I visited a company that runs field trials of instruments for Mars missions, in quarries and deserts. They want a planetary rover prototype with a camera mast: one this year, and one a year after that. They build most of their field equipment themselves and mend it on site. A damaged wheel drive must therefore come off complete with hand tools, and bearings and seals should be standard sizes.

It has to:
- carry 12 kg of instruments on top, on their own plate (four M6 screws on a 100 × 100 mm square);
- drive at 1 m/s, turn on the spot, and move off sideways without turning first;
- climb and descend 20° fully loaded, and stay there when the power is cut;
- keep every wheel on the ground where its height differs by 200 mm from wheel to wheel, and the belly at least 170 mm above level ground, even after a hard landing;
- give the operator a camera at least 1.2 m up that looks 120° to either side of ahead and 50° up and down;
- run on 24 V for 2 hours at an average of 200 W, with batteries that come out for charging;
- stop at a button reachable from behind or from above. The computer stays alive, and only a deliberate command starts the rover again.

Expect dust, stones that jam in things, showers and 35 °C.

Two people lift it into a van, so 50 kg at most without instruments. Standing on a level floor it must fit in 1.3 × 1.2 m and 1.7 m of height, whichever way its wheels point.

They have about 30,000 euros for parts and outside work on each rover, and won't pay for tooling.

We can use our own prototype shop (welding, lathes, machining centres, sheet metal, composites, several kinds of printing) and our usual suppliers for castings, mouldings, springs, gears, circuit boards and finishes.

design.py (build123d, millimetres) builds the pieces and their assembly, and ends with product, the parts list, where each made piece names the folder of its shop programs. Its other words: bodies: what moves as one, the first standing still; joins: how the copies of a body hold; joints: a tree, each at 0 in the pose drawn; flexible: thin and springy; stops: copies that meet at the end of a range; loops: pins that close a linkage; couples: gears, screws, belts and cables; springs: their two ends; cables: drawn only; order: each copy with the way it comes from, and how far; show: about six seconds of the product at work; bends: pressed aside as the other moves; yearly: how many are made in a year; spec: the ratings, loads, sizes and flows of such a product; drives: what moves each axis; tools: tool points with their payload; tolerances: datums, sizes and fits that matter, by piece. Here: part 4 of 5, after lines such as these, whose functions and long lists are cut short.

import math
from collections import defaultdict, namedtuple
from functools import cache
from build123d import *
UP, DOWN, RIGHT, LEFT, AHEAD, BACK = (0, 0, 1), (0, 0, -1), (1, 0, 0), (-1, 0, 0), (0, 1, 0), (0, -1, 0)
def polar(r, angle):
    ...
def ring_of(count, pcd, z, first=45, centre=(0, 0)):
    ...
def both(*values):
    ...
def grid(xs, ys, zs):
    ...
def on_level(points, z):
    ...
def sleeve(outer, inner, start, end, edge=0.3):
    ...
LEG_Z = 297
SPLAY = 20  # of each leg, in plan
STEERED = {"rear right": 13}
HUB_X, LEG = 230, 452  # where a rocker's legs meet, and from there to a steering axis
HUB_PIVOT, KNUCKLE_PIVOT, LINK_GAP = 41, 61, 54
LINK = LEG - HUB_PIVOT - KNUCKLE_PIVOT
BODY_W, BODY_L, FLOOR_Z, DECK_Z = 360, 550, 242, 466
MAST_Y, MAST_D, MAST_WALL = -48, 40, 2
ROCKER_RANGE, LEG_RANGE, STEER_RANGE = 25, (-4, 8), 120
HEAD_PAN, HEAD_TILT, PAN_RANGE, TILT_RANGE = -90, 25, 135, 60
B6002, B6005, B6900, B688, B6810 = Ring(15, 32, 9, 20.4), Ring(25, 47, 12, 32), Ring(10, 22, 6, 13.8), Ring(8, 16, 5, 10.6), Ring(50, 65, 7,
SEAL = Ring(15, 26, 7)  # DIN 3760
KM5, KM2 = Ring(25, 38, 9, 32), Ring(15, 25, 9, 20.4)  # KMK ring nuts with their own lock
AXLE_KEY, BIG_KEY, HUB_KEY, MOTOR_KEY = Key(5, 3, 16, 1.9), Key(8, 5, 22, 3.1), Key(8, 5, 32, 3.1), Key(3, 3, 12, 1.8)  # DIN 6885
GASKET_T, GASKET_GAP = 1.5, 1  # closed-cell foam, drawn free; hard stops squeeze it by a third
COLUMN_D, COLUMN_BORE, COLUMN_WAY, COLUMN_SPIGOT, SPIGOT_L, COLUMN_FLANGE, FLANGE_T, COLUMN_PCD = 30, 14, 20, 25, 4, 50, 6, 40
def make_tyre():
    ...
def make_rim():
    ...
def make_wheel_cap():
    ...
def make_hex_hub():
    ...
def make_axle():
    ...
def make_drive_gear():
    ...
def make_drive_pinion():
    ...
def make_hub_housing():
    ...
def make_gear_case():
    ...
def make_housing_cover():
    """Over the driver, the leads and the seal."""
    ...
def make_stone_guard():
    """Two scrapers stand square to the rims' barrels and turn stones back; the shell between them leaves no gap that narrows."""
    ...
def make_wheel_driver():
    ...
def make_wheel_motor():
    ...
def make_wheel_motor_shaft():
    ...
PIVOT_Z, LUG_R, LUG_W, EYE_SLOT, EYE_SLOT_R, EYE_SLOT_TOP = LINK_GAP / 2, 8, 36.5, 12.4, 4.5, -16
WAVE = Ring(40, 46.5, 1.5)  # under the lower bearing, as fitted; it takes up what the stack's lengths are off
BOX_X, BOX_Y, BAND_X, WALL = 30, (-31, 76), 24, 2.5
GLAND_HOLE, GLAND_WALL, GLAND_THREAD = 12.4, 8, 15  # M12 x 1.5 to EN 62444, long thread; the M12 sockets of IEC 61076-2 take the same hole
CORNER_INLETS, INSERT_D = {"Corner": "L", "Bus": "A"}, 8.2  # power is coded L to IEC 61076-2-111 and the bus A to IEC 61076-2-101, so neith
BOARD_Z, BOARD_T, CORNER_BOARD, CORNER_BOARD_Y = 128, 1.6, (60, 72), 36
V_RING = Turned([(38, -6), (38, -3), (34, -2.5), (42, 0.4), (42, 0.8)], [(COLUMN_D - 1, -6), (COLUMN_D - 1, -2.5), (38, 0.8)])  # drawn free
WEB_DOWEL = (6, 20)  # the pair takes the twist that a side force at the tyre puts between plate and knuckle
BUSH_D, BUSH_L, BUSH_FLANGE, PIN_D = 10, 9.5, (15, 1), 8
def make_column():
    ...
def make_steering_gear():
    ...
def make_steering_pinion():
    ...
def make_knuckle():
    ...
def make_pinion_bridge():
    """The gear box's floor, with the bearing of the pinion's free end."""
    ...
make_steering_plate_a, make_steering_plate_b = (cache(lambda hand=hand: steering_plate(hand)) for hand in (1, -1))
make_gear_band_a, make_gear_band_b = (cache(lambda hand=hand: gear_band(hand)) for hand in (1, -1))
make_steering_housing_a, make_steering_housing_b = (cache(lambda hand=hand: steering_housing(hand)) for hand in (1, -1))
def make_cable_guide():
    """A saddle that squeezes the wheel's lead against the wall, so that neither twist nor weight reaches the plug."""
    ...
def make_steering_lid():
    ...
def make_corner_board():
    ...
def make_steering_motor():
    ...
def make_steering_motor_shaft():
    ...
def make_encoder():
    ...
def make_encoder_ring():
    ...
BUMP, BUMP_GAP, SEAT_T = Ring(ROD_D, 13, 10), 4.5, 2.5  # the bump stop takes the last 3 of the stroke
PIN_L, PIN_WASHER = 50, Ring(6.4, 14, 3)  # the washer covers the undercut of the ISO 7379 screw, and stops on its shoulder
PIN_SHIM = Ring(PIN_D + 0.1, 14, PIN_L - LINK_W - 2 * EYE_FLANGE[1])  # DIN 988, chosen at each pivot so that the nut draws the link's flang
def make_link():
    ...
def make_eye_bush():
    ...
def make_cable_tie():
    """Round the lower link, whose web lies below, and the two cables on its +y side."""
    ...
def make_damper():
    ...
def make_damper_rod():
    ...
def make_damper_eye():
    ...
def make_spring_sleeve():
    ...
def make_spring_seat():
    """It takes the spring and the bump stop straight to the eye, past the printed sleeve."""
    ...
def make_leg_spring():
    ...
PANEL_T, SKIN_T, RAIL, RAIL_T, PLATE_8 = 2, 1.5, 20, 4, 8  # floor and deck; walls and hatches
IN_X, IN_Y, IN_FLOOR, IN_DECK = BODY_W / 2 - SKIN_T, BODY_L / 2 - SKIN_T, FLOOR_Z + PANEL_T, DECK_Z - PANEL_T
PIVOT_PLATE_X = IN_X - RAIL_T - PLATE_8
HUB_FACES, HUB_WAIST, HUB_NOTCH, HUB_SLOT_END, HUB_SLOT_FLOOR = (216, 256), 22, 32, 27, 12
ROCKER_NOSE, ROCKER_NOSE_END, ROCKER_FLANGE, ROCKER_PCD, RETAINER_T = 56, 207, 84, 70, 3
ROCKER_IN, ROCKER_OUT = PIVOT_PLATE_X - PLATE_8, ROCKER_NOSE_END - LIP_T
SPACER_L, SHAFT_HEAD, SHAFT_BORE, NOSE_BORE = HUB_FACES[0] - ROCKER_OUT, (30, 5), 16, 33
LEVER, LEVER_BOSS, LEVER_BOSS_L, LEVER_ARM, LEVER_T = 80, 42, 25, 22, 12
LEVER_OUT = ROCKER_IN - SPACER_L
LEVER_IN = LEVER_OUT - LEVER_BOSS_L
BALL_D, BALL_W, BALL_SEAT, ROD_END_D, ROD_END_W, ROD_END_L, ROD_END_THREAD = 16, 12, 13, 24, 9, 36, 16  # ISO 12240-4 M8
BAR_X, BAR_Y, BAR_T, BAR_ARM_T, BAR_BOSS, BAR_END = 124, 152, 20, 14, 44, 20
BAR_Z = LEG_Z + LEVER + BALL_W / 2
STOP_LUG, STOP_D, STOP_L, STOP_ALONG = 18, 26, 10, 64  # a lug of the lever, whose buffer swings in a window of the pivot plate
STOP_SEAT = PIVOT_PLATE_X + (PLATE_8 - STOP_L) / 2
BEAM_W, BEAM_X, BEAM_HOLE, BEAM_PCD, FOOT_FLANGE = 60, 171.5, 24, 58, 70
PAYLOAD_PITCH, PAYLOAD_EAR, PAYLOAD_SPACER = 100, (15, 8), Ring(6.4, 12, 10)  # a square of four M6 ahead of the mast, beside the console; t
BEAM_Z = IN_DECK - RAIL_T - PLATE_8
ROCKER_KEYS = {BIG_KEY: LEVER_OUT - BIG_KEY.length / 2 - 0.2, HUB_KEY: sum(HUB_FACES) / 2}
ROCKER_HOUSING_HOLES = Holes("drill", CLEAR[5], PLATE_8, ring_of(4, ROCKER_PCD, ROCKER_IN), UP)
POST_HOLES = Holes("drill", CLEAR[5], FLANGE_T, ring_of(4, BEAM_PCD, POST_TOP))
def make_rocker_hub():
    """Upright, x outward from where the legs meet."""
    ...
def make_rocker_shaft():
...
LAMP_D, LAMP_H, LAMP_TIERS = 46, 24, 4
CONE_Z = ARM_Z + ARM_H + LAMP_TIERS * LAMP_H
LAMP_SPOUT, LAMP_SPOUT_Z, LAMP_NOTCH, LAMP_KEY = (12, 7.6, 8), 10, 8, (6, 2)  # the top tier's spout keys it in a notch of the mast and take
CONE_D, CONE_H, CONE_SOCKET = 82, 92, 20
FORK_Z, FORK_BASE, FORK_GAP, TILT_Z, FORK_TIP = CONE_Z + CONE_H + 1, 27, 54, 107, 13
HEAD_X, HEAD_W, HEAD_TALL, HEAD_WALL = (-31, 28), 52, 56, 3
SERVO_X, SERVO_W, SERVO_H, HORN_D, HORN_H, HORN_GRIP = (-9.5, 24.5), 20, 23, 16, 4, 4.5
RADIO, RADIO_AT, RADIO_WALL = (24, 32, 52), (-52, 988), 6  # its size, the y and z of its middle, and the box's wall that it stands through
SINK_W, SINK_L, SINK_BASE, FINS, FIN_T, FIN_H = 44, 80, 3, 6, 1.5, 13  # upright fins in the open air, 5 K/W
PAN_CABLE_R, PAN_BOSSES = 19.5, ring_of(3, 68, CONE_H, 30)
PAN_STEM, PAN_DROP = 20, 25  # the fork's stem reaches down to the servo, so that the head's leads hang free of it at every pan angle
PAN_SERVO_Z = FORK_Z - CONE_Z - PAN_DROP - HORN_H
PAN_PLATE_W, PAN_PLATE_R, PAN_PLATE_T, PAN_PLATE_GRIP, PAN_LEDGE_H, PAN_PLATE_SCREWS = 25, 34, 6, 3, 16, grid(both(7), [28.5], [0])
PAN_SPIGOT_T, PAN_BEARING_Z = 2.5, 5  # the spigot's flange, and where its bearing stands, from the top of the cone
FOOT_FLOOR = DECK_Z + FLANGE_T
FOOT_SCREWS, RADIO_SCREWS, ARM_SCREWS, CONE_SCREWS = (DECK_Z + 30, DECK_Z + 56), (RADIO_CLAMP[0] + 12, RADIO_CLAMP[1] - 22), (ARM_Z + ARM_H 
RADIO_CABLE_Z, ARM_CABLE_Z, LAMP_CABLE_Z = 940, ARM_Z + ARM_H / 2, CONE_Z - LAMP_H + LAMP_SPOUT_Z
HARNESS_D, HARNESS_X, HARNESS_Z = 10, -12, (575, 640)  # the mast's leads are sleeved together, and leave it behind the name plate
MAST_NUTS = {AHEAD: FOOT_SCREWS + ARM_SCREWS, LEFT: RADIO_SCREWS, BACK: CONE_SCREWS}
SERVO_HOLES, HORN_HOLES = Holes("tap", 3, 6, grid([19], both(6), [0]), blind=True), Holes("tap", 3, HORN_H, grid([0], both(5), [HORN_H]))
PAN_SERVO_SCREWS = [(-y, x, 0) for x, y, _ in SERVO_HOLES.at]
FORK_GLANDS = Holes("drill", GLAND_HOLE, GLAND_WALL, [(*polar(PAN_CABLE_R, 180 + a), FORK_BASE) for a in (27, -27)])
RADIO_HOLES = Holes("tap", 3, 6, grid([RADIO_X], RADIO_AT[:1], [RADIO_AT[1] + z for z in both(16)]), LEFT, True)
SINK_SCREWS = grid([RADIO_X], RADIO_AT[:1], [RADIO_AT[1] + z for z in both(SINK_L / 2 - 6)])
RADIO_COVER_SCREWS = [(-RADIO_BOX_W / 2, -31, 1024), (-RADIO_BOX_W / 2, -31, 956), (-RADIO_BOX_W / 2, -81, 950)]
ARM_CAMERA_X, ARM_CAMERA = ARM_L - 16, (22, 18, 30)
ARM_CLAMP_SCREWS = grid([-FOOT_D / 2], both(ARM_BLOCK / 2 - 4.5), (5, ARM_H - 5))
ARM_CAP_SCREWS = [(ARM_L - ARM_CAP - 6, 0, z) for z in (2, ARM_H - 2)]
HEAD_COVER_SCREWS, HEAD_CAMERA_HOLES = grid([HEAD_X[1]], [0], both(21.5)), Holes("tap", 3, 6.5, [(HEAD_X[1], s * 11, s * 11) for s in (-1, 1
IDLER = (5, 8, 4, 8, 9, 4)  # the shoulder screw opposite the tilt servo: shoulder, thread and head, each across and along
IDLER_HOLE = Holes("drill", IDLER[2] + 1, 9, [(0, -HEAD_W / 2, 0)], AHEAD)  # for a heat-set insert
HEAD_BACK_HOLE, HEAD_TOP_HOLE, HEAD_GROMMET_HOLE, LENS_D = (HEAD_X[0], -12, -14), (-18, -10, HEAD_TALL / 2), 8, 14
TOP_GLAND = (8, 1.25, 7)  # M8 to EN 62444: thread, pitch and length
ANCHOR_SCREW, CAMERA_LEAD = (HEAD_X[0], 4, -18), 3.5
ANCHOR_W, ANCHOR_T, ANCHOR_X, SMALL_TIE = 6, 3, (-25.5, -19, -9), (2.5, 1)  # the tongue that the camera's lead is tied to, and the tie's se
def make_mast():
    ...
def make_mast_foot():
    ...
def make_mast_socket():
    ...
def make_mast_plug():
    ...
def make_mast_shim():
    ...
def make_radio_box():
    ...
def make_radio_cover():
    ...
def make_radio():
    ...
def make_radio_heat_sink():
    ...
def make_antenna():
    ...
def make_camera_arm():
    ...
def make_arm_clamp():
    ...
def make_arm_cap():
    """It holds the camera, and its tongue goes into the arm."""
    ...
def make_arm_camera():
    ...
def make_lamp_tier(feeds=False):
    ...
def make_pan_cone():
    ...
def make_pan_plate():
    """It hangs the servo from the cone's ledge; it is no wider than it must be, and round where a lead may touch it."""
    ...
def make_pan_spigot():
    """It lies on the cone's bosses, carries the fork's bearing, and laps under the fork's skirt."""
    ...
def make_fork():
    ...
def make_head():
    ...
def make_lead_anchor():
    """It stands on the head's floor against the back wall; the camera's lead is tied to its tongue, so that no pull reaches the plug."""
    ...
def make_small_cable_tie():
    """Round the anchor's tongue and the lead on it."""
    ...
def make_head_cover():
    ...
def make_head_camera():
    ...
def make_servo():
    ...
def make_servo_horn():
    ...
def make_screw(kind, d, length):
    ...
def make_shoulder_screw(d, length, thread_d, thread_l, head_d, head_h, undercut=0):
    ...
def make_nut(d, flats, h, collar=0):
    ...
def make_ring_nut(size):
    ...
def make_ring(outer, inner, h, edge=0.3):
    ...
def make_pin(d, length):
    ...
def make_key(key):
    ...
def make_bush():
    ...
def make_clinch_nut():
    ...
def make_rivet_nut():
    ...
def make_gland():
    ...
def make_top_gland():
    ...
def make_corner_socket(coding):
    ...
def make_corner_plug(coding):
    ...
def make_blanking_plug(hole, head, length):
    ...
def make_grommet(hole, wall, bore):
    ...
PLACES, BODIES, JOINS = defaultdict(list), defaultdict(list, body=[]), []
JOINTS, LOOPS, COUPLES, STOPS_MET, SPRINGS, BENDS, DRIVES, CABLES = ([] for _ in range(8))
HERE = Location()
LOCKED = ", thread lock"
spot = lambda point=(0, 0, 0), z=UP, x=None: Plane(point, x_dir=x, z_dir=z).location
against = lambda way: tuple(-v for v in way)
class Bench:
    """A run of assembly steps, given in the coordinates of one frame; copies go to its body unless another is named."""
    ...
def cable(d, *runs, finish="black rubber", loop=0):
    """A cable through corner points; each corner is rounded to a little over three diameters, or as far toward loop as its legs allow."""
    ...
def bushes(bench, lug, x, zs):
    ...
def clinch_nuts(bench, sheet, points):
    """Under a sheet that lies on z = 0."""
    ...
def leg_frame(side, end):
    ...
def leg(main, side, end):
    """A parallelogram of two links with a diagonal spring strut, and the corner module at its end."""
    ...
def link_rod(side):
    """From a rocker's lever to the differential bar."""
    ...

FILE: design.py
def rocker(main, side, plate):
    name = f"{SIDES[side]} rocker"
    bench = main.within(spot((0, 0, LEG_Z), (side, 0, 0), UP))
    carrier = bench.aside()
    housing = carrier.put("Rocker housing")
    carrier.bearing(6005, ROCKER_OUT - B6005.w, DOWN, 50, housing, "body", name)
    carrier.put("Bearing sleeve", Pos(0, 0, ROCKER_IN + B6005.w), DOWN, 40, name)
    carrier.bearing(6005, ROCKER_IN, DOWN, 18, housing, "body", name)
    bench.fit(f"{name} bearings", carrier, DOWN, 75)
    bench.put("Bearing retainer", Pos(0, 0, ROCKER_IN - RETAINER_T), DOWN, 30)
    bench.screws("Cap screw M5x20", ROCKER_HOUSING_HOLES.at, UP, RETAINER_T)
    arm, seat = bench.aside(name), B6005.d / 2 - BIG_KEY.seat
    shaft = arm.put("Rocker shaft")
    arm.put("Hub key", Pos(seat, 0, ROCKER_KEYS[HUB_KEY]), RIGHT, 12)
    hub = arm.within(Pos(side * HUB_X, 0, LEG_Z) * Rot(0, 0, 90 - 90 * side)).put("Rocker hub", HERE, LEFT, 160)
    for end in (-1, 1):
        bushes(arm.within(leg_frame(side, end)), hub, HUB_PIVOT, both(PIVOT_Z))
    spacer = arm.put("Rocker spacer", Pos(0, 0, ROCKER_OUT), DOWN, 115)
    arm.put("V ring", spot((0, 0, ROCKER_NOSE_END), DOWN), DOWN, 115, join=(spacer, "press"))
    arm.put("Shaft plug", Pos(0, 0, HUB_FACES[1] + SHAFT_HEAD[1]), UP, 15, join=(shaft, "press"))
    bench.fit(f"{name} hub", arm, UP, 105)
    bench.put("Rocker spacer", Pos(0, 0, LEVER_OUT), DOWN, 50, name)
    bench.put("Flat key", Pos(seat, 0, ROCKER_KEYS[BIG_KEY]), RIGHT, 30, name)
    crank = bench.aside(name)
    lever = crank.put("Rocker lever")
    buffer = crank.put("Rocker buffer", Pos(STOP_ALONG, 0, STOP_SEAT), UP, 15, join=(lever, "press"))
    crank.fit(f"{SIDES[side]} rod with ends", link_rod(side), DOWN, 15)
    crank.screws("Cap screw M8x25", [(LEVER, 0, BAR_X)], UP, BALL_W / 2)
    bench.fit(f"{name} lever", crank, DOWN, 45)
    bench.put("Ring nut KM5", spot((0, 0, LEVER_IN), DOWN), DOWN, 15, name)
    main.joint(name, "body", (side * HUB_X, 0, LEG_Z), RIGHT, both(ROCKER_RANGE), holds_by="load")  # the ground under its wheels sets it
    STOPS_MET.extend({"joint": name, "at": a, "between": [buffer, plate]} for a in both(ROCKER_RANGE))


def differential(deck):
    bench = Bench(Pos(0, BAR_Y, BAR_Z), "body")
    bench.put("Differential post")
    carrier = bench.aside("differential")
    bar = carrier.put("Differential bar")
    for z in (B6002.w, 0):
        carrier.bearing(6002, z, DOWN, 25, bar, "differential", "body")
    bench.fit("differential bar", carrier, DOWN, 35)
    bench.put("Ring nut KM2", spot(z=DOWN), DOWN, 15)
    bench.joint("differential", "body", (0, 0, 0), UP)  # its rods let it turn 16 degrees each way
    deck.fit("differential with post", bench, DOWN, 20)
    deck.within(bench.frame).screws("Cap screw M5x16", POST_HOLES.at, UP, FLANGE_T)


def stop_button(bench, at, t):
    bench.put("Emergency stop button", Pos(*at), UP, 50)
    bench.put("Button nut M22", Pos(at[0], at[1], at[2] - t - 4), DOWN, 45)

def deck_group():
    deck = Bench(HERE, "body")
    sheet = deck.put("Deck", under := Pos(0, 0, IN_DECK))
    clinch_nuts(deck.within(under), sheet, DECK_NUTS.at)
    for s in SIDES:
        deck.put(f"Deck rail {SIDES[s]}", spot((s * IN_X, 0, IN_DECK), (0, -s, 0), (-s, 0, 0)), DOWN, 30)
    deck.put("Deck cross rail", [spot((0, s * IN_Y, IN_DECK), (s, 0, 0), (0, -s, 0)) for s in SIDES], DOWN, 30)
    deck.screws("Button screw M4x8", DECK_RIM, DOWN)
    sign = Bench(Pos(0, SIGN_Y, SIGN_Z), "body")
    sign.put("Name frame")
    sign.put("Name plate", spot((0, SIGN_SLOT[2] + SIGN_T + 0.2, 0), BACK, RIGHT), DOWN, 145)
    sign.put("Name base", Pos(0, 0, DECK_Z - SIGN_Z), DOWN, 20)
    sign.screws("Plastics screw 2.9x16", SIGN_SCREWS, UP, 6.5)
    deck.put("Mast shim", Pos(0, MAST_Y, IN_DECK - RAIL_T), DOWN, 30)
    deck.put("Cross beam", [Pos(0, y, BEAM_Z) * Rot(0, 0, 180 * k) for k, y in enumerate(BEAMS)], DOWN, 30)
    deck.screws("Button screw M4x12", DECK_BEAM_SCREWS, DOWN)
    deck.put("Payload spacer", [Pos(p) for p in PAYLOAD_HOLES], UP, 12, join=(sheet, "glue"))
    deck.screws("Button screw M6x16", PAYLOAD_HOLES, DOWN, PAYLOAD_SPACER.w)  # they close the holes while there is no payload
    deck.put("Mast foot", Pos(0, MAST_Y, 0), UP, 20)
    deck.screws("Cap screw M5x20", ring_of(4, BEAM_PCD, FOOT_FLOOR, centre=(0, MAST_Y)), DOWN)
    deck.put("Mast socket", Pos(*MAST_SOCKET_AT, DECK_Z), UP, 25)
    deck.put("Panel nut M20", spot((*MAST_SOCKET_AT, IN_DECK), DOWN), DOWN, 20)
    deck.fit("name sign", sign, BACK, 30)
    console = Bench(Pos(*CONSOLE_AT, DECK_Z), "body")
    console.put("Console")
    for name, at in zip(("Network socket", "USB socket", "Main switch"), CONSOLE_PORTS):
        console.put(name, CONSOLE_FACE.location * Pos(*at, 0), tuple(CONSOLE_FACE.z_dir), 22)
        console.put("Panel nut M16", CONSOLE_FACE.location * Pos(*at, -PORT_WALL - 3), tuple(-CONSOLE_FACE.z_dir), 13)
    deck.fit("service console", console, UP, 20)
    deck.screws("Plastics screw 2.9x9.5", on_level(shifted(SIGN_FEET, (0, SIGN_Y)) + shifted(CONSOLE_SCREWS, CONSOLE_AT), IN_DECK), UP)
    stop_button(deck, (*DECK_BUTTON_AT, DECK_Z), PANEL_T)
    deck.put("Deck grommet", [Pos(*p, DECK_Z) for p in GROMMETS], UP, 10)
    differential(deck)
    return deck


def end_panel(main, end):
    panel = Bench(spot((0, IN_Y * end + SKIN_T * (end > 0), 0), BACK, RIGHT), "body")
    sheet = panel.put("Front panel" if end > 0 else "Rear panel")
    if end > 0:
        panel.put("Fan", [Pos(*at, SKIN_T) for at in FANS], UP, 20)
        bolts = [p for at in FANS for p in shifted(FAN_HOLES.at, at)]
        panel.screws("Button screw M4x35", bolts, UP)
        panel.put("Lock nut M4", [Pos(p) for p in on_level(bolts, SKIN_T + FAN_T)], UP, 12)
    else:
        clinch_nuts(panel, sheet, REAR_NUTS.at)
        face = SKIN_T + SWITCH_PLATE_T
        panel.put("Switch plate", Pos(0, 0, SKIN_T), UP, 20)
        panel.screws("Button screw M3x8", on_level(shifted(SWITCH_SCREWS, (0, SWITCH_PLATE_Z)), face), DOWN)
        panel.put("Status lamp", [Pos(*p, face) for p in LAMPS_AT], UP, 22)
        panel.put("Rear handle", Pos(0, 0, face), UP, 20)
        panel.screws("Plastics screw 2.9x16", on_level(HANDLE_SCREWS, 0), UP)
        stop_button(panel, (*STOP_BUTTON_AT, face), face)
    eye = panel.within(spot((0, end * BODY_L / 2, DECK_Z), UP, (end, 0, 0)))
    eye.put("Camera bracket", HERE, AHEAD, 20)
    eye.screws("Plastics screw 2.9x9.5", grid(both(BRACKET_SCREWS[0]), [0], [BRACKET_SCREWS[1]]), AHEAD, SKIN_T)
    eye.put("Stereo camera", HERE, AHEAD, 40)
    eye.screws("Cap screw M3x10", STEREO_SCREWS, AHEAD, 6)
    main.fit("front wall" if end > 0 else "rear wall", panel, (0, end, 0), 60)
    main.screws("Button screw M4x8", [(x, end * BODY_L / 2, z) for x, z, _ in END_RIM], (0, -end, 0))


def mast_group():
    mast = Bench(Pos(0, MAST_Y, 0), "body")
    round_screws = lambda zs, way: mast.screws("Button screw M4x12", [(way[0] * FOOT_D / 2, way[1] * FOOT_D / 2, z) for z in zs], against(way))
    tube, flush = mast.put("Mast"), MAST_D / 2 - RIVET_SUNK
    for way, zs in MAST_NUTS.items():
        mast.put("Rivet nut M4", [spot((way[0] * flush, way[1] * flush, z), way) for z in zs], way, 14, join=(tube, "crimp"))
    mast.put("Mast grommet", spot((MAST_D / 2 - 0.8, 0, HARNESS_Z[0]), RIGHT), RIGHT, 14)
    mast.put("Radio box", HERE, UP, 320)
    round_screws(RADIO_SCREWS, LEFT)
    mast.put("Grommet", spot((0, 0.5 - MAST_D / 2, RADIO_CABLE_Z), BACK), BACK, 14)
    mast.put("Antenna", Pos(0, ANTENNA_Y, RADIO_Z[1]), UP, 20)
    mast.put("Thin nut M6", spot((0, ANTENNA_Y, RADIO_Z[1] - WALL), DOWN), DOWN, 12)
    cooled = mast.aside()
    cooled.put("Radio heat sink")
    cooled.put("Radio", HERE, LEFT, 15)  # on heat paste; the sink's rim gets sealant, which is not drawn
    cooled.screws("Cap screw M3x8", RADIO_HOLES.at, LEFT, SINK_BASE)
    mast.fit("radio with heat sink", cooled, RIGHT, 35)
    mast.screws("Plastics screw 2.9x9.5", SINK_SCREWS, LEFT, SINK_BASE)
    mast.put("Radio cover", HERE, LEFT, 15)
    mast.screws("Plastics screw 2.9x9.5", RADIO_COVER_SCREWS, RIGHT)
    arm = mast.within(mast.frame * Pos(0, 0, ARM_Z))
    arm.put("Camera arm", HERE, UP, 165)
    round_screws(ARM_SCREWS, AHEAD)
    arm.put("Arm clamp", HERE, LEFT, 20)
    arm.screws("Plastics screw 2.9x16", ARM_CLAMP_SCREWS, RIGHT)
    mast.put("Grommet", spot((MAST_D / 2 - 0.5, 0, ARM_CABLE_Z), RIGHT), RIGHT, 14)
    cap = arm.aside()
    cap.put("Arm cap")
    cap.put("Arm camera", Pos(ARM_CAMERA_X, 0, ARM_H / 2), AHEAD, 40)
    for s in (-1, 1):
        cap.screws("Cap screw M3x8", [(ARM_CAMERA_X, 0, ARM_H / 2 + s * (ARM_H / 2 - 2))], (0, 0, -s))
    arm.fit("arm cap with camera", cap, RIGHT, 20)
    for p, s in zip(ARM_CAP_SCREWS, (1, -1)):
        arm.screws("Plastics screw 2.9x9.5", [p], (0, 0, s))
    for k in range(LAMP_TIERS):
        arm.put("Signal lamp with lead" if k == LAMP_TIERS - 1 else "Signal lamp yellow" if k % 2 else "Signal lamp white", Pos(0, 0, ARM_H + k * LAMP_H), UP, 125)
    cone = mast.within(mast.frame * Pos(0, 0, CONE_Z))
    cone.put("Pan cone", HERE, UP, 30)
    round_screws(CONE_SCREWS, BACK)
    fork = mast.within(mast.frame * Pos(0, 0, FORK_Z) * Rot(0, 0, 90 + HEAD_PAN), "pan")
    plate = Bench(cone.frame * Pos(0, 0, PAN_SERVO_Z), "body")
    plate.put("Pan plate")
    pan = plate.unit("Servo", "Servo horn", "pan", Rot(0, 0, 90), DOWN, 12, Rot(0, 0, 90 + HEAD_PAN))
    plate.screws("Cap screw M3x8", PAN_SERVO_SCREWS, DOWN, PAN_PLATE_GRIP)
    cone.fit("pan drive", plate, UP, 60)
    cone.screws("Plastics screw 2.9x16", on_level(PAN_PLATE_SCREWS, PAN_SERVO_Z), DOWN, PAN_PLATE_T)
    cone.put("Pan spigot", Pos(0, 0, CONE_H), UP, 20)
    cone.screws("Plastics screw 2.9x16", PAN_BOSSES, DOWN, PAN_SPIGOT_T)
    prongs = fork.aside()
    prong = prongs.put("Fork")
    prongs.put("Head cable gland", [Pos(p) * Rot(0, 0, 30) for p in FORK_GLANDS.at], UP, 20)
    prongs.put("Gland nut M12", [Pos(p) * Rot(0, 0, 30) for p in on_level(FORK_GLANDS.at, FORK_BASE - GLAND_WALL - 4)], DOWN, 45)
    prongs.bearing(6810, CONE_Z + CONE_H + PAN_BEARING_Z - FORK_Z, DOWN, 40, prong, "pan", "body", "glue")
    fork.fit("fork with gland", prongs, UP, 45)
    fork.put("Cap screw M3x8" + LOCKED, [Pos(p) for p in on_level(HORN_HOLES.at, HORN_GRIP - PAN_DROP)], UP, FORK_BASE + PAN_DROP + 6)
    head = Bench(fork.frame * Pos(0, 0, TILT_Z) * Rot(0, HEAD_TILT, 0), "tilt")
    shell = head.put("Head")
    head.put("Insert M4x8", spot(IDLER_HOLE.at[0], BACK), BACK, 12, join=(shell, "press"))  # melted in, and held by its knurl
    head.put("Head grommet", spot(HEAD_BACK_HOLE, LEFT), LEFT, 10)
    head.put("Top gland", Pos(HEAD_TOP_HOLE), UP, 12)
    head.put("Gland nut M8", spot(Vector(HEAD_TOP_HOLE) - Vector(0, 0, HEAD_WALL), DOWN), path=[head.way((0, 0, -6)), head.way((65, 0, 0))])
    anchor = head.put("Lead anchor", path=[head.way((0, 0, 9)), head.way((65, 0, 0))])
    head.screws("Plastics screw 2.9x9.5", [ANCHOR_SCREW], RIGHT)
    head.put("Small cable tie", Pos(sum(ANCHOR_X[1:]) / 2 - 1, *HEAD_BACK_HOLE[1:]), join=(anchor, "tie"), in_place="tied")
    seat = spot((0, HEAD_W / 2 - HEAD_WALL, 0), AHEAD, LEFT)
    tilt = head.unit("Servo", "Servo horn", "pan", seat, turned=Rot(0, -HEAD_TILT, 0) * seat, path=[head.way((0, -HORN_H - 0.5, 0)), head.way((65, 0, 0))])
    head.screws("Countersunk screw M3x8", [(-x, HEAD_W / 2, y) for x, y, _ in SERVO_HOLES.at], BACK)
    face = head.aside()
    face.put("Head cover")
    face.put("Head camera", HERE, LEFT, 15)
    face.screws("Cap screw M3x8", HEAD_CAMERA_HOLES.at, LEFT, HEAD_WALL)
    head.fit("head front", face, RIGHT, 25)
    head.screws("Plastics screw 2.9x9.5", HEAD_COVER_SCREWS, LEFT, HEAD_WALL)
    fork.fit("camera head", head, UP, 70)
    fork.screws("Cap screw M3x8", grid([0], [FORK_GAP / 2], [TILT_Z + y for _, y, _ in HORN_HOLES.at]), BACK, HORN_GRIP)
    fork.put("Shoulder screw 5x8" + LOCKED, spot((0, -HEAD_W / 2 - IDLER[1], TILT_Z), BACK), BACK, 25, "tilt")
    fork.joint("pan", "body", (0, 0, 0), UP, [a - HEAD_PAN for a in both(PAN_RANGE)])
    fork.joint("tilt", "pan", (0, 0, TILT_Z), AHEAD, [a - HEAD_TILT for a in both(TILT_RANGE)])
    DRIVES.extend({"joint": name, "by": by, "rated": 0.4, "peak": 1.2, "speed": 240} for name, by in (("pan", pan), ("tilt", tilt)))
    return mast, fork, head


SIDES = {-1: "left", 1: "right"}
main = Bench(HERE, "body")
floor = main.put("Floor", Pos(0, 0, FLOOR_Z))
main.put("Floor rail", [spot((s * IN_X, 0, IN_FLOOR), (0, s, 0), (-s, 0, 0)) for s in SIDES], UP, 30)
main.put("Cross rail", [spot((0, s * IN_Y, IN_FLOOR), (-s, 0, 0), (0, -s, 0)) for s in SIDES], UP, 30)
main.screws("Button screw M4x8", FLOOR_RIM, UP)
for name, unit in FLOOR_UNITS.items():
    main.put(name, [Pos(*at, IN_FLOOR) for at in unit.at], UP, 70)
    main.screws("Button screw M4x8", on_level(unit_screws(unit), FLOOR_Z), UP)
main.put("Board rack", Pos(*POWER_BOARD_AT, IN_FLOOR), UP, 70)
main.screws("Plastics screw 2.9x9.5", on_level(shifted(RACK_FEET, POWER_BOARD_AT), FLOOR_Z), UP)
main.put("Power board", Pos(*POWER_BOARD_AT, IN_FLOOR + RACK_H), UP, 70)
main.screws("Plastics screw 2.9x9.5", on_level(shifted(POWER_BOARD_SCREWS, POWER_BOARD_AT), IN_FLOOR + RACK_H + BOARD_T), DOWN)
for side in SIDES:
    on_side = lambda points: [(side * BODY_W / 2, y, z) for y, z, _ in points]
    panel = main.aside()
    sheet = panel.put("Side panel", spot((side * IN_X - SKIN_T * (side < 0), 0, 0), RIGHT, AHEAD))
    clinch_nuts(panel.within(spot((side * IN_X, *SOCKET_AT), (side, 0, 0), (0, side, 0))), sheet, SOCKET_HOLES)
    main.fit(f"{SIDES[side]} wall", panel, (side, 0, 0), 30)
    main.put("Corner post", [spot((side * IN_X, s * IN_Y, sum(POST_Z) / 2), (0, 0, side * s), (-side, 0, 0)) for s in SIDES], UP, 210)
    main.screws("Button screw M4x8", on_side(SIDE_LOW), (-side, 0, 0))
    plate = main.put("Pivot plate", spot((side * PIVOT_PLATE_X, 0, LEG_Z), (side, 0, 0), UP), UP, 225)
    main.screws("Button screw M4x12", on_side(SIDE_PIVOT[:2]), (-side, 0, 0))
    rocker(main, side, plate)
    wall = main.within(spot((side * BODY_W / 2, *SOCKET_AT), (side, 0, 0), (0, side, 0)))
    wall.unit("Leg socket", "Leg plug", "body", HERE, UP, 25)
    wall.screws("Button screw M3x8", SOCKET_HOLES, DOWN, 3)
for side in SIDES:
    bay = Bench(Pos(side * HATCH_X, 0, 0), "body")
    bay.put("Battery bay")
    bay.put("Pack dock", HERE, AHEAD, 20)
    bay.screws("Plastics screw 2.9x9.5", DOCK_SCREWS, BACK, DOCK_FLANGE[1])
    main.fit(f"{SIDES[side]} bay", bay, UP, 230)
main.screws("Plastics screw 2.9x9.5", [p for x in both(HATCH_X) for p in on_level(shifted(BAY_FEET, (x, 0)), FLOOR_Z)], UP)
main.fit("deck with differential", deck_group(), UP, 120)
for side in SIDES:
    main.screws("Button screw M4x8", [(side * BODY_W / 2, y, z) for y, z, _ in SIDE_HIGH], (-side, 0, 0))
    main.screws("Button screw M4x12", [(side * BODY_W / 2, y, z) for y, z, _ in SIDE_PIVOT[2:]], (-side, 0, 0))
    main.screws("Cap screw M8x25", [(side * BAR_X, BAR_Y, BAR_Z)], UP, BALL_W, "differential")  # the driver comes up through the floor
    main.put("Floor plug", spot((side * BAR_X, BAR_Y, FLOOR_Z), DOWN), DOWN, 10, join=(floor, "press"))
for end in (-1, 1):
    end_panel(main, end)
main.put("Lid gasket", Pos(0, DECK_LID_Y, DECK_Z), UP, 20)
main.put("Washer M5", [Pos(p) for p in on_level(DECK_NUTS.at, DECK_Z)], UP, 10)
main.put("Deck lid", Pos(0, DECK_LID_Y, DECK_Z + GASKET_GAP), UP, 20)
main.screws("Button screw M3x8", on_level(DECK_NUTS.at, DECK_Z + GASKET_GAP + PANEL_T), DOWN)
for side in SIDES:
    for end in (1, -1):
        leg(main, side, end)
mast, fork, head = mast_group()
main.fit("equipped mast", mast, UP, 175)
main.screws("Button screw M4x12", grid([0], [MAST_Y + FOOT_D / 2], FOOT_SCREWS), BACK)
main.put("Mast plug", Pos(*MAST_SOCKET_AT, DECK_Z), UP, 20)
for side in SIDES:
    main.put("Battery pack", Pos(side * HATCH_X, PACK_Y, HATCH_Z), BACK, 165)
    door = Bench(spot((side * HATCH_X, -IN_Y, HATCH_Z), BACK, RIGHT), "body")
    door.put("Hatch pad", Pos(0, 0, SKIN_T - PAD_T), DOWN, 10, join=(door.put("Battery hatch", Pos(0, 0, SKIN_T)), "glue"))
    main.fit(f"{SIDES[side]} hatch", door, BACK, 30)
    main.within(door.frame).screws("Button screw M3x8", HATCH_HOLES, DOWN, 2 * SKIN_T)

# The body and the steering housings shed rain and drain; they are not sealed. The mast drains at its foot, above the deck.
# Electrics. Each cable is drawn as its jacket, with all of its cores; small plugs and the lacing inside the body are left out
# 24 V battery rail, 56 A peak, 29.4 V full: two 24 V 10 Ah packs -> dock -> a 40 A fuse each -> ideal diodes, so that neither charges the other -> power board (6 mm2).
#   The packs are drawn by their handles and charged outside.
# 24 V drive rail: precharged through 10 ohm, then contactor -> power board, one 15 A fuse a corner -> leg sockets -> corner boards (2 x 1.5 mm2).
#   All braking energy, up to 190 W on 20 degrees, goes to the chopper, which holds the rail at 31 V behind a 10 A fuse.
# 24 V logic rail, 7.5 A: fuse on the power board, ahead of the contactor -> main switch on the console -> the board's controller and the 12 V converter;
#   behind a 2 A fuse the fans, the lamps and the radio.
# 12 V rail, 8 A: converter -> computer; its USB and Ethernet ports serve the cameras, the radio, the inertial unit and the console, and its CAN port the five boards.
# Stop circuit, 3 A fuse: logic rail -> rear button -> deck button -> contactor's coil and a self-holding relay, whose second contact makes the 24 V run line.
#   The run line alone feeds the four brakes (0.2 A each) and, through a 12 V 2 A converter, both head servos; it also gates every driver's enable.
#   Either button so closes the brakes and stops all ten drives, whatever the motors feed into the drive rail. Only a new start command, with precharge, arms it again.
# Each corner board: CAN and run line from the power board; steering motor (2.3 A rated, 4.6 A peak) on its bridge; column encoder on its SSI input;
#   wheel driver (10 A peak) and brake by the hybrid lead in the column, a robot cable for 360 degrees a metre, of which 410 mm share the steering's 120.
# Plugs pass their ways: the wheel lead goes down the column with an XT30 and a JST GH; the leads of the head, the arm's camera and the radio end there in JST SH or GH,
#   and are threaded down the mast and out of its side before their other ends are crimped into the mast's plug.
BOARD_TOP = IN_FLOOR + RACK_H + BOARD_T
plugged = lambda name, z, dx=0, dy=0: main.via(*((POWER_BOARD_AT[0] + POWER_SOCKETS[name][0] + dx, POWER_BOARD_AT[1] + POWER_SOCKETS[name][1] + dy, h) for h in (z, BOARD_TOP)))
leaves = lambda name, z, dx=0, dy=0, k=0: main.via(*((FLOOR_UNITS[name].at[k][0] + dx, FLOOR_UNITS[name].at[k][1] + dy, h) for h in (IN_FLOOR + FLOOR_UNITS[name].size[2], z)))
for side in SIDES:
    lead, k = lambda dx, y: main.via(*((side * (HATCH_X + dx), at, HATCH_Z) for at in (PACK_END - DOCK[1] - 1, y))), int(side > 0)
    cable(5, lead(-DOCK_POLE, -90), main.via((side * 50, -90, HATCH_Z)), leaves("Main fuse", HATCH_Z, 0, -25, k)[::-1], finish="red rubber")
    cable(5, lead(DOCK_POLE, -80), main.via((side * 50, -80, HATCH_Z - 10)), plugged("inlet", 330, -4))
    cable(5, leaves("Main fuse", 295, 0, 25, k), leaves("Ideal diode", 295, 14 * side, -8)[::-1], finish="red rubber")
    for d, dy, name, z in ((5.5, -15, "rear", 325), (5.5, 0, "front", 317), (4.5, 15, "bus", 309)):
        inside = [(side * (BODY_W / 2 - 14), SOCKET_AT[0] + dy - 15, SOCKET_AT[1]), (side * 140, SOCKET_AT[0] + dy - 15, SOCKET_AT[1]), (side * 85, 70 + dy, 425), (side * 70, 30 + dy, 340)]
        cable(d, main.via(*inside), plugged(f"{name} {SIDES[side]}", z))
    cable(4, main.via((side * 50, side * (BODY_L / 2 + 1), 493), (side * 50, side * 235, 493), (side * 50, side * 235, 435 - 10 * (side > 0))), main.via((-45, 60, 345)) if side < 0 else [], leaves("Computer", 340, -16 + 32 * (side > 0), 45 * side)[::-1])
    cable(2.5, main.via((side * 85, IN_Y - FAN_T, 357), (side * 85, 225, 357), (side * 85, 60, 330)), plugged("fans", 320, side))
cable(5, leaves("Ideal diode", 300, 0, 12), plugged("inlet", 300, 4), finish="red rubber")
cable(4, leaves("Brake chopper", 300, -4, -30), plugged("chopper", 300))
for s in (-1, 1):
    cable(5, leaves("Contactor", 325, 9 * s, 0), plugged("contactor", 325, 4 * s), finish="red rubber")
cable(3, leaves("Contactor", 315, 0, 12), plugged("coil", 315))
cable(3, main.via((STOP_BUTTON_AT[0], -IN_Y + 37, STOP_BUTTON_AT[1]), (STOP_BUTTON_AT[0], -170, STOP_BUTTON_AT[1])), plugged("stop", 345, -1))
cable(3, main.via((*DECK_BUTTON_AT, DECK_Z - 42), (*DECK_BUTTON_AT, 400), (-40, -100, 360)), plugged("stop", 350, 1))
cable(4, leaves("Converter", 320, 4, -28), plugged("converter", 320))
cable(4, leaves("Converter", 335, 16, 20), leaves("Computer", 335, -32, 0)[::-1])
cable(4, leaves("Computer", 330, 0, -45), plugged("bus", 330))
cable(3, leaves("Inertial unit", 320), leaves("Computer", 320, -32, -45)[::-1])
for x, z in LAMPS_AT:
    cable(2, main.via((x, -IN_Y + 11, z), (x + 20, -225, z), (55, -130, z)), plugged("lamps", 315))
for k, at in enumerate(CONSOLE_PORTS):
    back = [(Pos(*CONSOLE_AT, DECK_Z) * CONSOLE_FACE.location * Pos(*at, -deep)).position for deep in (16, 26)]
    onward = main.via((-60, 90, 345)) + leaves("Computer", 335, -48, -30 + 10 * k)[::-1] if k < 2 else main.via((-55, 20, 360)) + plugged("switch", 335)
    cable(2.5, main.via(*back, *((CONSOLE_AT[0] + at[0] / 3, CONSOLE_AT[1] + 3 * (k == 0), z) for z in (DECK_Z + 1, 440))), onward)
down_mast = lambda x, y, z: mast.via((x, y, z), (x, y, RADIO_Z[0] - 40), *((HARNESS_X + 0.45 * x, 0.45 * y, h) for h in (HARNESS_Z[1] + 40, HARNESS_Z[1])))
radio_foot, radio_top = (RADIO_AT[1] + z for z in both(RADIO[2] / 2))
cable(4, mast.via((0, -52, radio_foot), (0, -52, RADIO_CABLE_Z - 1)), down_mast(0, -6.5, RADIO_CABLE_Z - 1))
cable(2, mast.via((0, -44, radio_foot), (0, -44, RADIO_CABLE_Z + 2)), down_mast(0, -2.5, RADIO_CABLE_Z + 2), finish="red rubber")  # the radio's supply
cable(2, mast.via((0, ANTENNA_Y, RADIO_Z[1] - ANTENNA_STUD), (0, ANTENNA_Y, radio_top)))
cable(3, mast.via((ARM_CAMERA_X - ARM_CAMERA[0] / 2, 0, ARM_CABLE_Z)), down_mast(6, -2, ARM_CABLE_Z))
cable(3, mast.via(*((LAMP_SPOUT[0] + 3, 0, LAMP_CABLE_Z - z) for z in (0, 20))), down_mast(6, 5, ARM_CABLE_Z + 30))
cable(2.5, mast.via((0, 6, CONE_Z + PAN_SERVO_Z - SERVO_H)), down_mast(0, 6, CONE_Z))
through_cone = lambda gland, x, y: fork.via((*gland[:2], 64), (*gland[:2], -10)) + mast.via((-15, y - 9, CONE_Z + PAN_SERVO_Z - SERVO_H)) + down_mast(x, y, CONE_Z + 10)
# The head's two leads have the slack that a tilt of 60 degrees takes, and hang free down the mast, where they take the pan's twist.
cable(CAMERA_LEAD, head.via((HEAD_X[1] - 14, -12, -8), (7, -12, -8), (-3, *HEAD_BACK_HOLE[1:]), (-55, *HEAD_BACK_HOLE[1:])), fork.via((-62, -42, 82)), through_cone(FORK_GLANDS.at[0], -6, -3))
cable(3, head.via((HEAD_TOP_HOLE[0], HEAD_W / 2 - HEAD_WALL - SERVO_H, 5), (*HEAD_TOP_HOLE[:2], 5), (*HEAD_TOP_HOLE[:2], 62)), fork.via((2, -8, 205), (-8, 0, 240), (-34, 24, 150), (-54, 22, 90)), through_cone(FORK_GLANDS.at[1], -6, 3))
cable(HARNESS_D, mast.via(*((HARNESS_X, 0, z) for z in HARNESS_Z[::-1]), (55, 0, HARNESS_Z[0])), main.via(*((*MAST_SOCKET_AT, z) for z in (HARNESS_Z[0], DECK_Z + MAST_PLUG_H))))
from_mast = lambda x, y, z: main.via(*((MAST_SOCKET_AT[0] + x, MAST_SOCKET_AT[1] + y, h) for h in (DECK_Z - MAST_SOCKET_TAIL, z)))
cable(3, from_mast(-5, -3, 420), plugged("mast", 350))  # lamps, and the radio's supply
cable(2.5, from_mast(0, -5, 410), plugged("head", 345))  # both servos' supply and bus
for k, d in enumerate((4, 3, 3.5)):  # radio, arm camera and head camera
    cable(d, from_mast(5 * k - 5, 4, 425), leaves("Computer", 355, 16 * (k + 1), -45)[::-1])

if __name__ == "__main__":
    assembly = Compound(children=[
        *[at * make_rim() for at in PLACES["Rim"]],  # Rim
        *[at * make_wheel_cap() for at in PLACES["Wheel cap"]],  # Wheel cap
        *[at * make_hex_hub() for at in PLACES["Hex hub"]],  # Hex hub
        *[at * make_axle() for at in PLACES["Axle"]],  # Axle
        *[at * make_drive_gear() for at in PLACES["Drive gear"]],  # Drive gear
        *[at * make_drive_pinion() for at in PLACES["Drive pinion"]],  # Drive pinion
        *[at * make_hub_housing() for at in PLACES["Hub housing"]],  # Hub housing
        *[at * make_gear_case() for at in PLACES["Gear case"]],  # Gear case
        *[at * make_housing_cover() for at in PLACES["Housing cover"]],  # Housing cover
        *[at * make_column() for at in PLACES["Column"]],  # Column
        *[at * make_steering_gear() for at in PLACES["Steering gear"]],  # Steering gear
        *[at * make_steering_pinion() for at in PLACES["Steering pinion"]],  # Steering pinion
        *[at * make_knuckle() for at in PLACES["Knuckle"]],  # Knuckle
        *[at * make_steering_plate_a() for at in PLACES["Steering plate A"]],  # Steering plate A
        *[at * make_steering_plate_b() for at in PLACES["Steering plate B"]],  # Steering plate B
        *[at * make_pinion_bridge() for at in PLACES["Pinion bridge"]],  # Pinion bridge
        *[at * make_gear_band_a() for at in PLACES["Gear band A"]],  # Gear band A
        *[at * make_gear_band_b() for at in PLACES["Gear band B"]],  # Gear band B
        *[at * make_steering_housing_a() for at in PLACES["Steering housing A"]],  # Steering housing A
        *[at * make_steering_housing_b() for at in PLACES["Steering housing B"]],  # Steering housing B
        *[at * make_steering_lid() for at in PLACES["Steering lid"]],  # Steering lid
        *[at * make_cable_guide() for at in PLACES["Cable guide"]],  # Cable guide
        *[at * make_corner_board() for at in PLACES["Corner board"]],  # Corner board
        *[at * make_link() for at in PLACES["Link"]],  # Link
        *[at * make_spring_sleeve() for at in PLACES["Spring sleeve"]],  # Spring sleeve
        *[at * make_spring_seat() for at in PLACES["Spring seat"]],  # Spring seat
        *[at * make_leg_spring() for at in PLACES["Leg spring"]],  # Leg spring
        *[at * make_rocker_hub() for at in PLACES["Rocker hub"]],  # Rocker hub
        *[at * make_rocker_shaft() for at in PLACES["Rocker shaft"]],  # Rocker shaft
        *[at * make_rocker_housing() for at in PLACES["Rocker housing"]],  # Rocker housing
        *[at * make_rocker_spacer() for at in PLACES["Rocker spacer"]],  # Rocker spacer
        *[at * make_bearing_sleeve() for at in PLACES["Bearing sleeve"]],  # Bearing sleeve
        *[at * make_bearing_retainer() for at in PLACES["Bearing retainer"]],  # Bearing retainer
        *[at * make_rocker_lever() for at in PLACES["Rocker lever"]],  # Rocker lever
        *[at * make_pivot_plate() for at in PLACES["Pivot plate"]],  # Pivot plate
        *[at * make_cross_beam() for at in PLACES["Cross beam"]],  # Cross beam
        *[at * make_differential_bar() for at in PLACES["Differential bar"]],  # Differential bar
        *[at * make_differential_post() for at in PLACES["Differential post"]],  # Differential post
        *[at * make_floor_rail() for at in PLACES["Floor rail"]],  # Floor rail
        *[at * make_cross_rail() for at in PLACES["Cross rail"]],  # Cross rail
        *[at * make_deck_cross_rail() for at in PLACES["Deck cross rail"]],  # Deck cross rail
        *[at * make_corner_post() for at in PLACES["Corner post"]],  # Corner post
        *[at * make_deck_rail_left() for at in PLACES["Deck rail left"]],  # Deck rail left
        *[at * make_deck_rail_right() for at in PLACES["Deck rail right"]],  # Deck rail right
        *[at * make_floor() for at in PLACES["Floor"]],  # Floor
        *[at * make_deck() for at in PLACES["Deck"]],  # Deck
        *[at * make_side_panel() for at in PLACES["Side panel"]],  # Side panel
        *[at * make_rear_panel() for at in PLACES["Rear panel"]],  # Rear panel
        *[at * make_front_panel() for at in PLACES["Front panel"]],  # Front panel
        *[at * make_battery_hatch() for at in PLACES["Battery hatch"]],  # Battery hatch
        *[at * make_hatch_pad() for at in PLACES["Hatch pad"]],  # Hatch pad
        *[at * make_switch_plate() for at in PLACES["Switch plate"]],  # Switch plate
        *[at * make_deck_lid() for at in PLACES["Deck lid"]],  # Deck lid
        *[at * make_lid_gasket() for at in PLACES["Lid gasket"]],  # Lid gasket
        *[at * make_rear_handle() for at in PLACES["Rear handle"]],  # Rear handle
        *[at * make_camera_bracket() for at in PLACES["Camera bracket"]],  # Camera bracket
        *[at * make_console() for at in PLACES["Console"]],  # Console
        *[at * make_name_plate() for at in PLACES["Name plate"]],  # Name plate
        *[at * make_name_frame() for at in PLACES["Name frame"]],  # Name frame
        *[at * make_name_base() for at in PLACES["Name base"]],  # Name base
        *[at * make_battery_bay() for at in PLACES["Battery bay"]],  # Battery bay
        *[at * make_board_rack() for at in PLACES["Board rack"]],  # Board rack
        *[at * make_power_board() for at in PLACES["Power board"]],  # Power board
        *[at * make_mast() for at in PLACES["Mast"]],  # Mast
        *[at * make_mast_foot() for at in PLACES["Mast foot"]],  # Mast foot

        *[at * make_mast_shim() for at in PLACES["Mast shim"]],  # Mast shim
        *[at * make_radio_box() for at in PLACES["Radio box"]],  # Radio box
        *[at * make_radio_cover() for at in PLACES["Radio cover"]],  # Radio cover
        *[at * make_camera_arm() for at in PLACES["Camera arm"]],  # Camera arm
        *[at * make_arm_clamp() for at in PLACES["Arm clamp"]],  # Arm clamp
        *[at * make_arm_cap() for at in PLACES["Arm cap"]],  # Arm cap
        *[at * make_pan_cone() for at in PLACES["Pan cone"]],  # Pan cone
        *[at * make_pan_plate() for at in PLACES["Pan plate"]],  # Pan plate
        *[at * make_pan_spigot() for at in PLACES["Pan spigot"]],  # Pan spigot
        *[at * make_fork() for at in PLACES["Fork"]],  # Fork
        *[at * make_head() for at in PLACES["Head"]],  # Head
        *[at * make_head_cover() for at in PLACES["Head cover"]],  # Head cover
        *[at * make_stone_guard() for at in PLACES["Stone guard"]],  # Stone guard
        *[at * make_eye_bush() for at in PLACES["Eye bush"]],  # Eye bush
        *[at * make_radio_heat_sink() for at in PLACES["Radio heat sink"]],  # Radio heat sink
        *[at * make_lead_anchor() for at in PLACES["Lead anchor"]],  # Lead anchor
        *[at * make_tyre() for at in PLACES["Tyre"]],  # Tyre
        *[at * make_wheel_motor() for at in PLACES["Wheel motor"]],  # Wheel motor
        *[at * make_wheel_motor_shaft() for at in PLACES["Wheel motor shaft"]],  # Wheel motor shaft
        *[at * make_wheel_driver() for at in PLACES["Wheel driver"]],  # Wheel driver
        *[at * make_steering_motor() for at in PLACES["Steering motor"]],  # Steering motor
        *[at * make_steering_motor_shaft() for at in PLACES["Steering motor shaft"]],  # Steering motor shaft
        *[at * make_encoder() for at in PLACES["Steering encoder"]],  # Steering encoder
        *[at * make_encoder_ring() for at in PLACES["Steering encoder ring"]],  # Steering encoder ring
        *[at * make_ring(SEAL.D, SEAL.d, SEAL.w) for at in PLACES["Lip seal"]],  # Lip seal
        *[at * revolved(V_RING) for at in PLACES["V ring"]],  # V ring
        *[at * make_ring(WAVE.D, WAVE.d, WAVE.w, 0) for at in PLACES["Wave spring"]],  # Wave spring
        *[at * make_damper() for at in PLACES["Damper"]],  # Damper
        *[at * make_damper_rod() for at in PLACES["Damper rod"]],  # Damper rod
        *[at * make_damper_eye() for at in PLACES["Damper eye"]],  # Damper eye
        *[at * make_ring(BUMP.D, BUMP.d - 0.3, BUMP.w, 0.6) for at in PLACES["Bump stop"]],  # Bump stop
        *[at * make_bush() for at in PLACES["Flanged bush"]],  # Flanged bush
        *[at * make_shoulder_screw(PIN_D, PIN_L, 6, 11, 13, 5.5, 2) for at in PLACES["Shoulder screw 8x50"]],  # Shoulder screw 8x50
        *[at * make_ring(PIN_SHIM.D, PIN_SHIM.d, PIN_SHIM.w, 0) for at in PLACES["Pivot shim"]],  # Pivot shim
        *[at * make_ring(PIN_WASHER.D, PIN_WASHER.d, PIN_WASHER.w) for at in PLACES["Pivot washer"]],  # Pivot washer
        *[at * make_shoulder_screw(*IDLER) for at in PLACES["Shoulder screw 5x8, thread lock"]],  # Shoulder screw 5x8, thread lock
        *[at * make_cable_tie() for at in PLACES["Cable tie"]],  # Cable tie
        *[at * make_small_cable_tie() for at in PLACES["Small cable tie"]],  # Small cable tie
        *[at * make_ring(PAYLOAD_SPACER.D, PAYLOAD_SPACER.d, PAYLOAD_SPACER.w) for at in PLACES["Payload spacer"]],  # Payload spacer
        *[at * make_rivet_nut() for at in PLACES["Rivet nut M4"]],  # Rivet nut M4
        *[at * revolved(sleeve(IDLER_HOLE.d, IDLER[2], -IDLER[3], 0, 0)) for at in PLACES["Insert M4x8"]],  # Insert M4x8
        *[at * make_clinch_nut() for at in PLACES["Clinch nut M3"]],  # Clinch nut M3
        *[at * make_nut(4, 7, 3.2, 1.8) for at in PLACES["Lock nut M4"]],  # Lock nut M4
        *[at * make_key(HUB_KEY) for at in PLACES["Hub key"]],  # Hub key
        *[at * make_ring(STOP_D, STOP_LUG - 0.5, STOP_L) for at in PLACES["Rocker buffer"]],  # Rocker buffer
        *[at * make_blanking_plug(SHAFT_BORE, SHAFT_HEAD[0] - 2, 8) for at in PLACES["Shaft plug"]],  # Shaft plug
        *[at * make_blanking_plug(ACCESS_HOLE, ACCESS_HOLE + 5, 5) for at in PLACES["Floor plug"]],  # Floor plug
        *[at * make_rod_end() for at in PLACES["Rod end"]],  # Rod end
        *[at * make_rod_end_ball() for at in PLACES["Rod end ball"]],  # Rod end ball
        *[at * make_screw("set", 8, BAR_Y - 2 * (ROD_END_L - ROD_END_THREAD)) for at in PLACES["Link rod"]],  # Link rod
        *[at * make_battery_pack() for at in PLACES["Battery pack"]],  # Battery pack
        *[at * make_pack_dock() for at in PLACES["Pack dock"]],  # Pack dock
        *[at * make_floor_unit("Contactor") for at in PLACES["Contactor"]],  # Contactor
        *[at * make_floor_unit("Main fuse") for at in PLACES["Main fuse"]],  # Main fuse
        *[at * make_floor_unit("Ideal diode") for at in PLACES["Ideal diode"]],  # Ideal diode
        *[at * make_floor_unit("Inertial unit") for at in PLACES["Inertial unit"]],  # Inertial unit
        *[at * make_floor_unit("Converter") for at in PLACES["Converter"]],  # Converter
        *[at * make_floor_unit("Brake chopper") for at in PLACES["Brake chopper"]],  # Brake chopper
        *[at * make_floor_unit("Computer") for at in PLACES["Computer"]],  # Computer
        *[at * make_fan() for at in PLACES["Fan"]],  # Fan
        *[at * make_stereo_camera() for at in PLACES["Stereo camera"]],  # Stereo camera
        *[at * make_leg_socket() for at in PLACES["Leg socket"]],  # Leg socket
        *[at * make_leg_plug() for at in PLACES["Leg plug"]],  # Leg plug
        *[at * make_mast_socket() for at in PLACES["Mast socket"]],  # Mast socket
        *[at * make_mast_plug() for at in PLACES["Mast plug"]],  # Mast plug
        *[at * make_stop_button() for at in PLACES["Emergency stop button"]],  # Emergency stop button
        *[at * make_nut(22, 27, 4) for at in PLACES["Button nut M22"]],  # Button nut M22
        *[at * make_status_lamp() for at in PLACES["Status lamp"]],  # Status lamp
        *[at * make_panel_port(True) for at in PLACES["Network socket"]],  # Network socket
        *[at * make_panel_port(True) for at in PLACES["USB socket"]],  # USB socket
        *[at * make_panel_port(False) for at in PLACES["Main switch"]],  # Main switch
        *[at * make_grommet(GROMMET_HOLE, MAST_WALL, 6) for at in PLACES["Grommet"]],  # Grommet
        *[at * make_grommet(DECK_GROMMET_HOLE, PANEL_T, 4) for at in PLACES["Deck grommet"]],  # Deck grommet
        *[at * make_grommet(DECK_GROMMET_HOLE, MAST_WALL + 1, HARNESS_D) for at in PLACES["Mast grommet"]],  # Mast grommet
        *[at * make_grommet(HEAD_GROMMET_HOLE, HEAD_WALL, 3.5) for at in PLACES["Head grommet"]],  # Head grommet
        *[at * make_radio() for at in PLACES["Radio"]],  # Radio
        *[at * make_antenna() for at in PLACES["Antenna"]],  # Antenna
        *[at * make_arm_camera() for at in PLACES["Arm camera"]],  # Arm camera
        *[at * make_head_camera() for at in PLACES["Head camera"]],  # Head camera
        *[at * make_lamp_tier() for at in PLACES["Signal lamp white"]],  # Signal lamp white
        *[at * make_lamp_tier() for at in PLACES["Signal lamp yellow"]],  # Signal lamp yellow
        *[at * make_lamp_tier(True) for at in PLACES["Signal lamp with lead"]],  # Signal lamp with lead
        *[at * make_servo() for at in PLACES["Servo"]],  # Servo
        *[at * make_servo_horn() for at in PLACES["Servo horn"]],  # Servo horn
        *[at * make_corner_socket(CORNER_INLETS["Corner"]) for at in PLACES["Corner socket"]],  # Corner socket
        *[at * make_corner_plug(CORNER_INLETS["Corner"]) for at in PLACES["Corner plug"]],  # Corner plug
        *[at * make_corner_socket(CORNER_INLETS["Bus"]) for at in PLACES["Bus socket"]],  # Bus socket
        *[at * make_corner_plug(CORNER_INLETS["Bus"]) for at in PLACES["Bus plug"]],  # Bus plug
        *[at * make_gland() for at in PLACES["Head cable gland"]],  # Head cable gland
        *[at * make_top_gland() for at in PLACES["Top gland"]],  # Top gland
        *[at * make_nut(TOP_GLAND[0], 11, 3) for at in PLACES["Gland nut M8"]],  # Gland nut M8
        *[at * make_nut(12, 15, 4) for at in PLACES["Gland nut M12"]],  # Gland nut M12
        *[at * make_nut(16, 19, 3) for at in PLACES["Panel nut M16"]],  # Panel nut M16
        *[at * make_nut(MAST_SOCKET_D, 24, 4) for at in PLACES["Panel nut M20"]],  # Panel nut M20
        *[at * make_ring_nut(KM5) for at in PLACES["Ring nut KM5"]],  # Ring nut KM5
        *[at * make_ring_nut(KM2) for at in PLACES["Ring nut KM2"]],  # Ring nut KM2
        *[at * make_key(AXLE_KEY) for at in PLACES["Axle key"]],  # Axle key
        *[at * make_key(BIG_KEY) for at in PLACES["Flat key"]],  # Flat key
        *[at * make_nut(6, 10, 5.2, 1.8) for at in PLACES["Lock nut M6"]],  # Lock nut M6
        *[at * make_nut(6, 10, 3.2) for at in PLACES["Thin nut M6"]],  # Thin nut M6
        *[at * make_nut(8, 13, 4) for at in PLACES["Thin nut M8"]],  # Thin nut M8
        *[at * make_ring(10, 5.3, 1, 0) for at in PLACES["Washer M5"]],  # Washer M5
        *[at * make_ring(B6002.D, B6002.land + 0.4, B6002.w) for at in PLACES["Bearing 6002 outer ring"]],  # Bearing 6002 outer ring
        *[at * make_ring(B6002.land, B6002.d, B6002.w, 0) for at in PLACES["Bearing 6002 inner ring"]],  # Bearing 6002 inner ring
        *[at * make_ring(B6005.D, B6005.land + 0.4, B6005.w) for at in PLACES["Bearing 6005 outer ring"]],  # Bearing 6005 outer ring
        *[at * make_ring(B6005.land, B6005.d, B6005.w, 0) for at in PLACES["Bearing 6005 inner ring"]],  # Bearing 6005 inner ring
        *[at * make_ring(B688.D, B688.land + 0.4, B688.w) for at in PLACES["Bearing 688 outer ring"]],  # Bearing 688 outer ring
        *[at * make_ring(B688.land, B688.d, B688.w, 0) for at in PLACES["Bearing 688 inner ring"]],  # Bearing 688 inner ring
        *[at * make_ring(B6900.D, B6900.land + 0.4, B6900.w) for at in PLACES["Bearing 6900 outer ring"]],  # Bearing 6900 outer ring
        *[at * make_ring(B6900.land, B6900.d, B6900.w, 0) for at in PLACES["Bearing 6900 inner ring"]],  # Bearing 6900 inner ring
        *[at * make_ring(B6810.D, B6810.land + 0.4, B6810.w) for at in PLACES["Bearing 6810 outer ring"]],  # Bearing 6810 outer ring
        *[at * make_ring(B6810.land, B6810.d, B6810.w, 0) for at in PLACES["Bearing 6810 inner ring"]],  # Bearing 6810 inner ring
        *[at * make_pin(4, 12) for at in PLACES["Dowel 4x12"]],  # Dowel 4x12
        *[at * make_pin(3, 16) for at in PLACES["Dowel 3x16"]],  # Dowel 3x16
        *[at * make_pin(4, 22) for at in PLACES["Dowel 4x22"]],  # Dowel 4x22
        *[at * make_pin(5, 24) for at in PLACES["Dowel 5x24"]],  # Dowel 5x24
        *[at * make_pin(*WEB_DOWEL) for at in PLACES["Dowel 6x20"]],  # Dowel 6x20
        *[at * make_screw("button", 3, 8) for at in PLACES["Button screw M3x8, thread lock"]],  # Button screw M3x8, thread lock
        *[at * make_screw("button", 4, 12) for at in PLACES["Button screw M4x12, thread lock"]],  # Button screw M4x12, thread lock
        *[at * make_screw("button", 4, 35) for at in PLACES["Button screw M4x35, thread lock"]],  # Button screw M4x35, thread lock
        *[at * make_screw("button", 4, 8) for at in PLACES["Button screw M4x8, thread lock"]],  # Button screw M4x8, thread lock
        *[at * make_screw("button", 6, 16) for at in PLACES["Button screw M6x16, thread lock"]],  # Button screw M6x16, thread lock
        *[at * make_screw("cap", 3, 10) for at in PLACES["Cap screw M3x10, thread lock"]],  # Cap screw M3x10, thread lock
        *[at * make_screw("cap", 3, 8) for at in PLACES["Cap screw M3x8, thread lock"]],  # Cap screw M3x8, thread lock
        *[at * make_screw("cap", 4, 16) for at in PLACES["Cap screw M4x16, thread lock"]],  # Cap screw M4x16, thread lock
        *[at * make_screw("cap", 4, 25) for at in PLACES["Cap screw M4x25, thread lock"]],  # Cap screw M4x25, thread lock
        *[at * make_screw("cap", 4, 40) for at in PLACES["Cap screw M4x40, thread lock"]],  # Cap screw M4x40, thread lock
        *[at * make_screw("cap", 5, 16) for at in PLACES["Cap screw M5x16, thread lock"]],  # Cap screw M5x16, thread lock
        *[at * make_screw("cap", 5, 20) for at in PLACES["Cap screw M5x20, thread lock"]],  # Cap screw M5x20, thread lock
        *[at * make_screw("cap", 5, 25) for at in PLACES["Cap screw M5x25, thread lock"]],  # Cap screw M5x25, thread lock
        *[at * make_screw("cap", 8, 25) for at in PLACES["Cap screw M8x25, thread lock"]],  # Cap screw M8x25, thread lock
        *[at * make_screw("sunk", 3, 8) for at in PLACES["Countersunk screw M3x8, thread lock"]],  # Countersunk screw M3x8, thread lock
        *[at * make_screw("sunk", 4, 12) for at in PLACES["Countersunk screw M4x12, thread lock"]],  # Countersunk screw M4x12, thread lock
        *[at * make_screw("sunk", 5, 12) for at in PLACES["Countersunk screw M5x12, thread lock"]],  # Countersunk screw M5x12, thread lock
        *[at * make_screw("tapping", 2.9, 16) for at in PLACES["Plastics screw 2.9x16"]],  # Plastics screw 2.9x16
        *[at * make_screw("tapping", 2.9, 9.5) for at in PLACES["Plastics screw 2.9x9.5"]],  # Plastics screw 2.9x9.5
        *[at * make_screw("set", 3, 5) for at in PLACES["Set screw M3x5, thread lock"]],  # Set screw M3x5, thread lock
        *[at * make_screw("set", 4, 5) for at in PLACES["Set screw M4x5, thread lock"]],  # Set screw M4x5, thread lock
    ])

AL6061, AL7075, AL5052, AL6063, STEEL, NYLON = "aluminium 6061-T6", "aluminium 7075-T6", "aluminium 5052-H32", "aluminium 6063-T6", "alloy steel 42CrMo4", "PA12"
BLUE, SLATE, BRIGHT, ORANGE, WHITE, BLACK = "#1c2260 paint", "#34456e paint", "aluminium", "#f0641e paint", "#eeeae0 plastic", "black plastic"
made = lambda folder, material, finish, **more: {"folder": folder, "material": material, "finish": finish, **more}
unit_of = lambda name, finish, material, grams, tapped=None: {"bought": name, "finish": finish, "material": material, "grams": grams, **({"threads": tapped} if tapped else {})}
CORNERS = [(f"{end} {SIDES[side]}", side * way) for side in SIDES for end, way in (("front", 1), ("rear", -1))]
steered = lambda angle: {f"{tag} steering": hand * angle - STEERED.get(tag, 0) for tag, hand in CORNERS}
rolled = lambda angle: {f"{tag} wheel": angle if "front" in tag else -angle for tag, _ in CORNERS}
follow_ground = lambda angle: math.degrees(math.asin(polar(LEG, SPLAY)[0] * math.tan(math.radians(angle)) / LINK))
twisted = lambda angle: {"left rocker": angle, **{f"{tag} leg": round(hand * follow_ground(angle), 1) for tag, hand in CORNERS}}
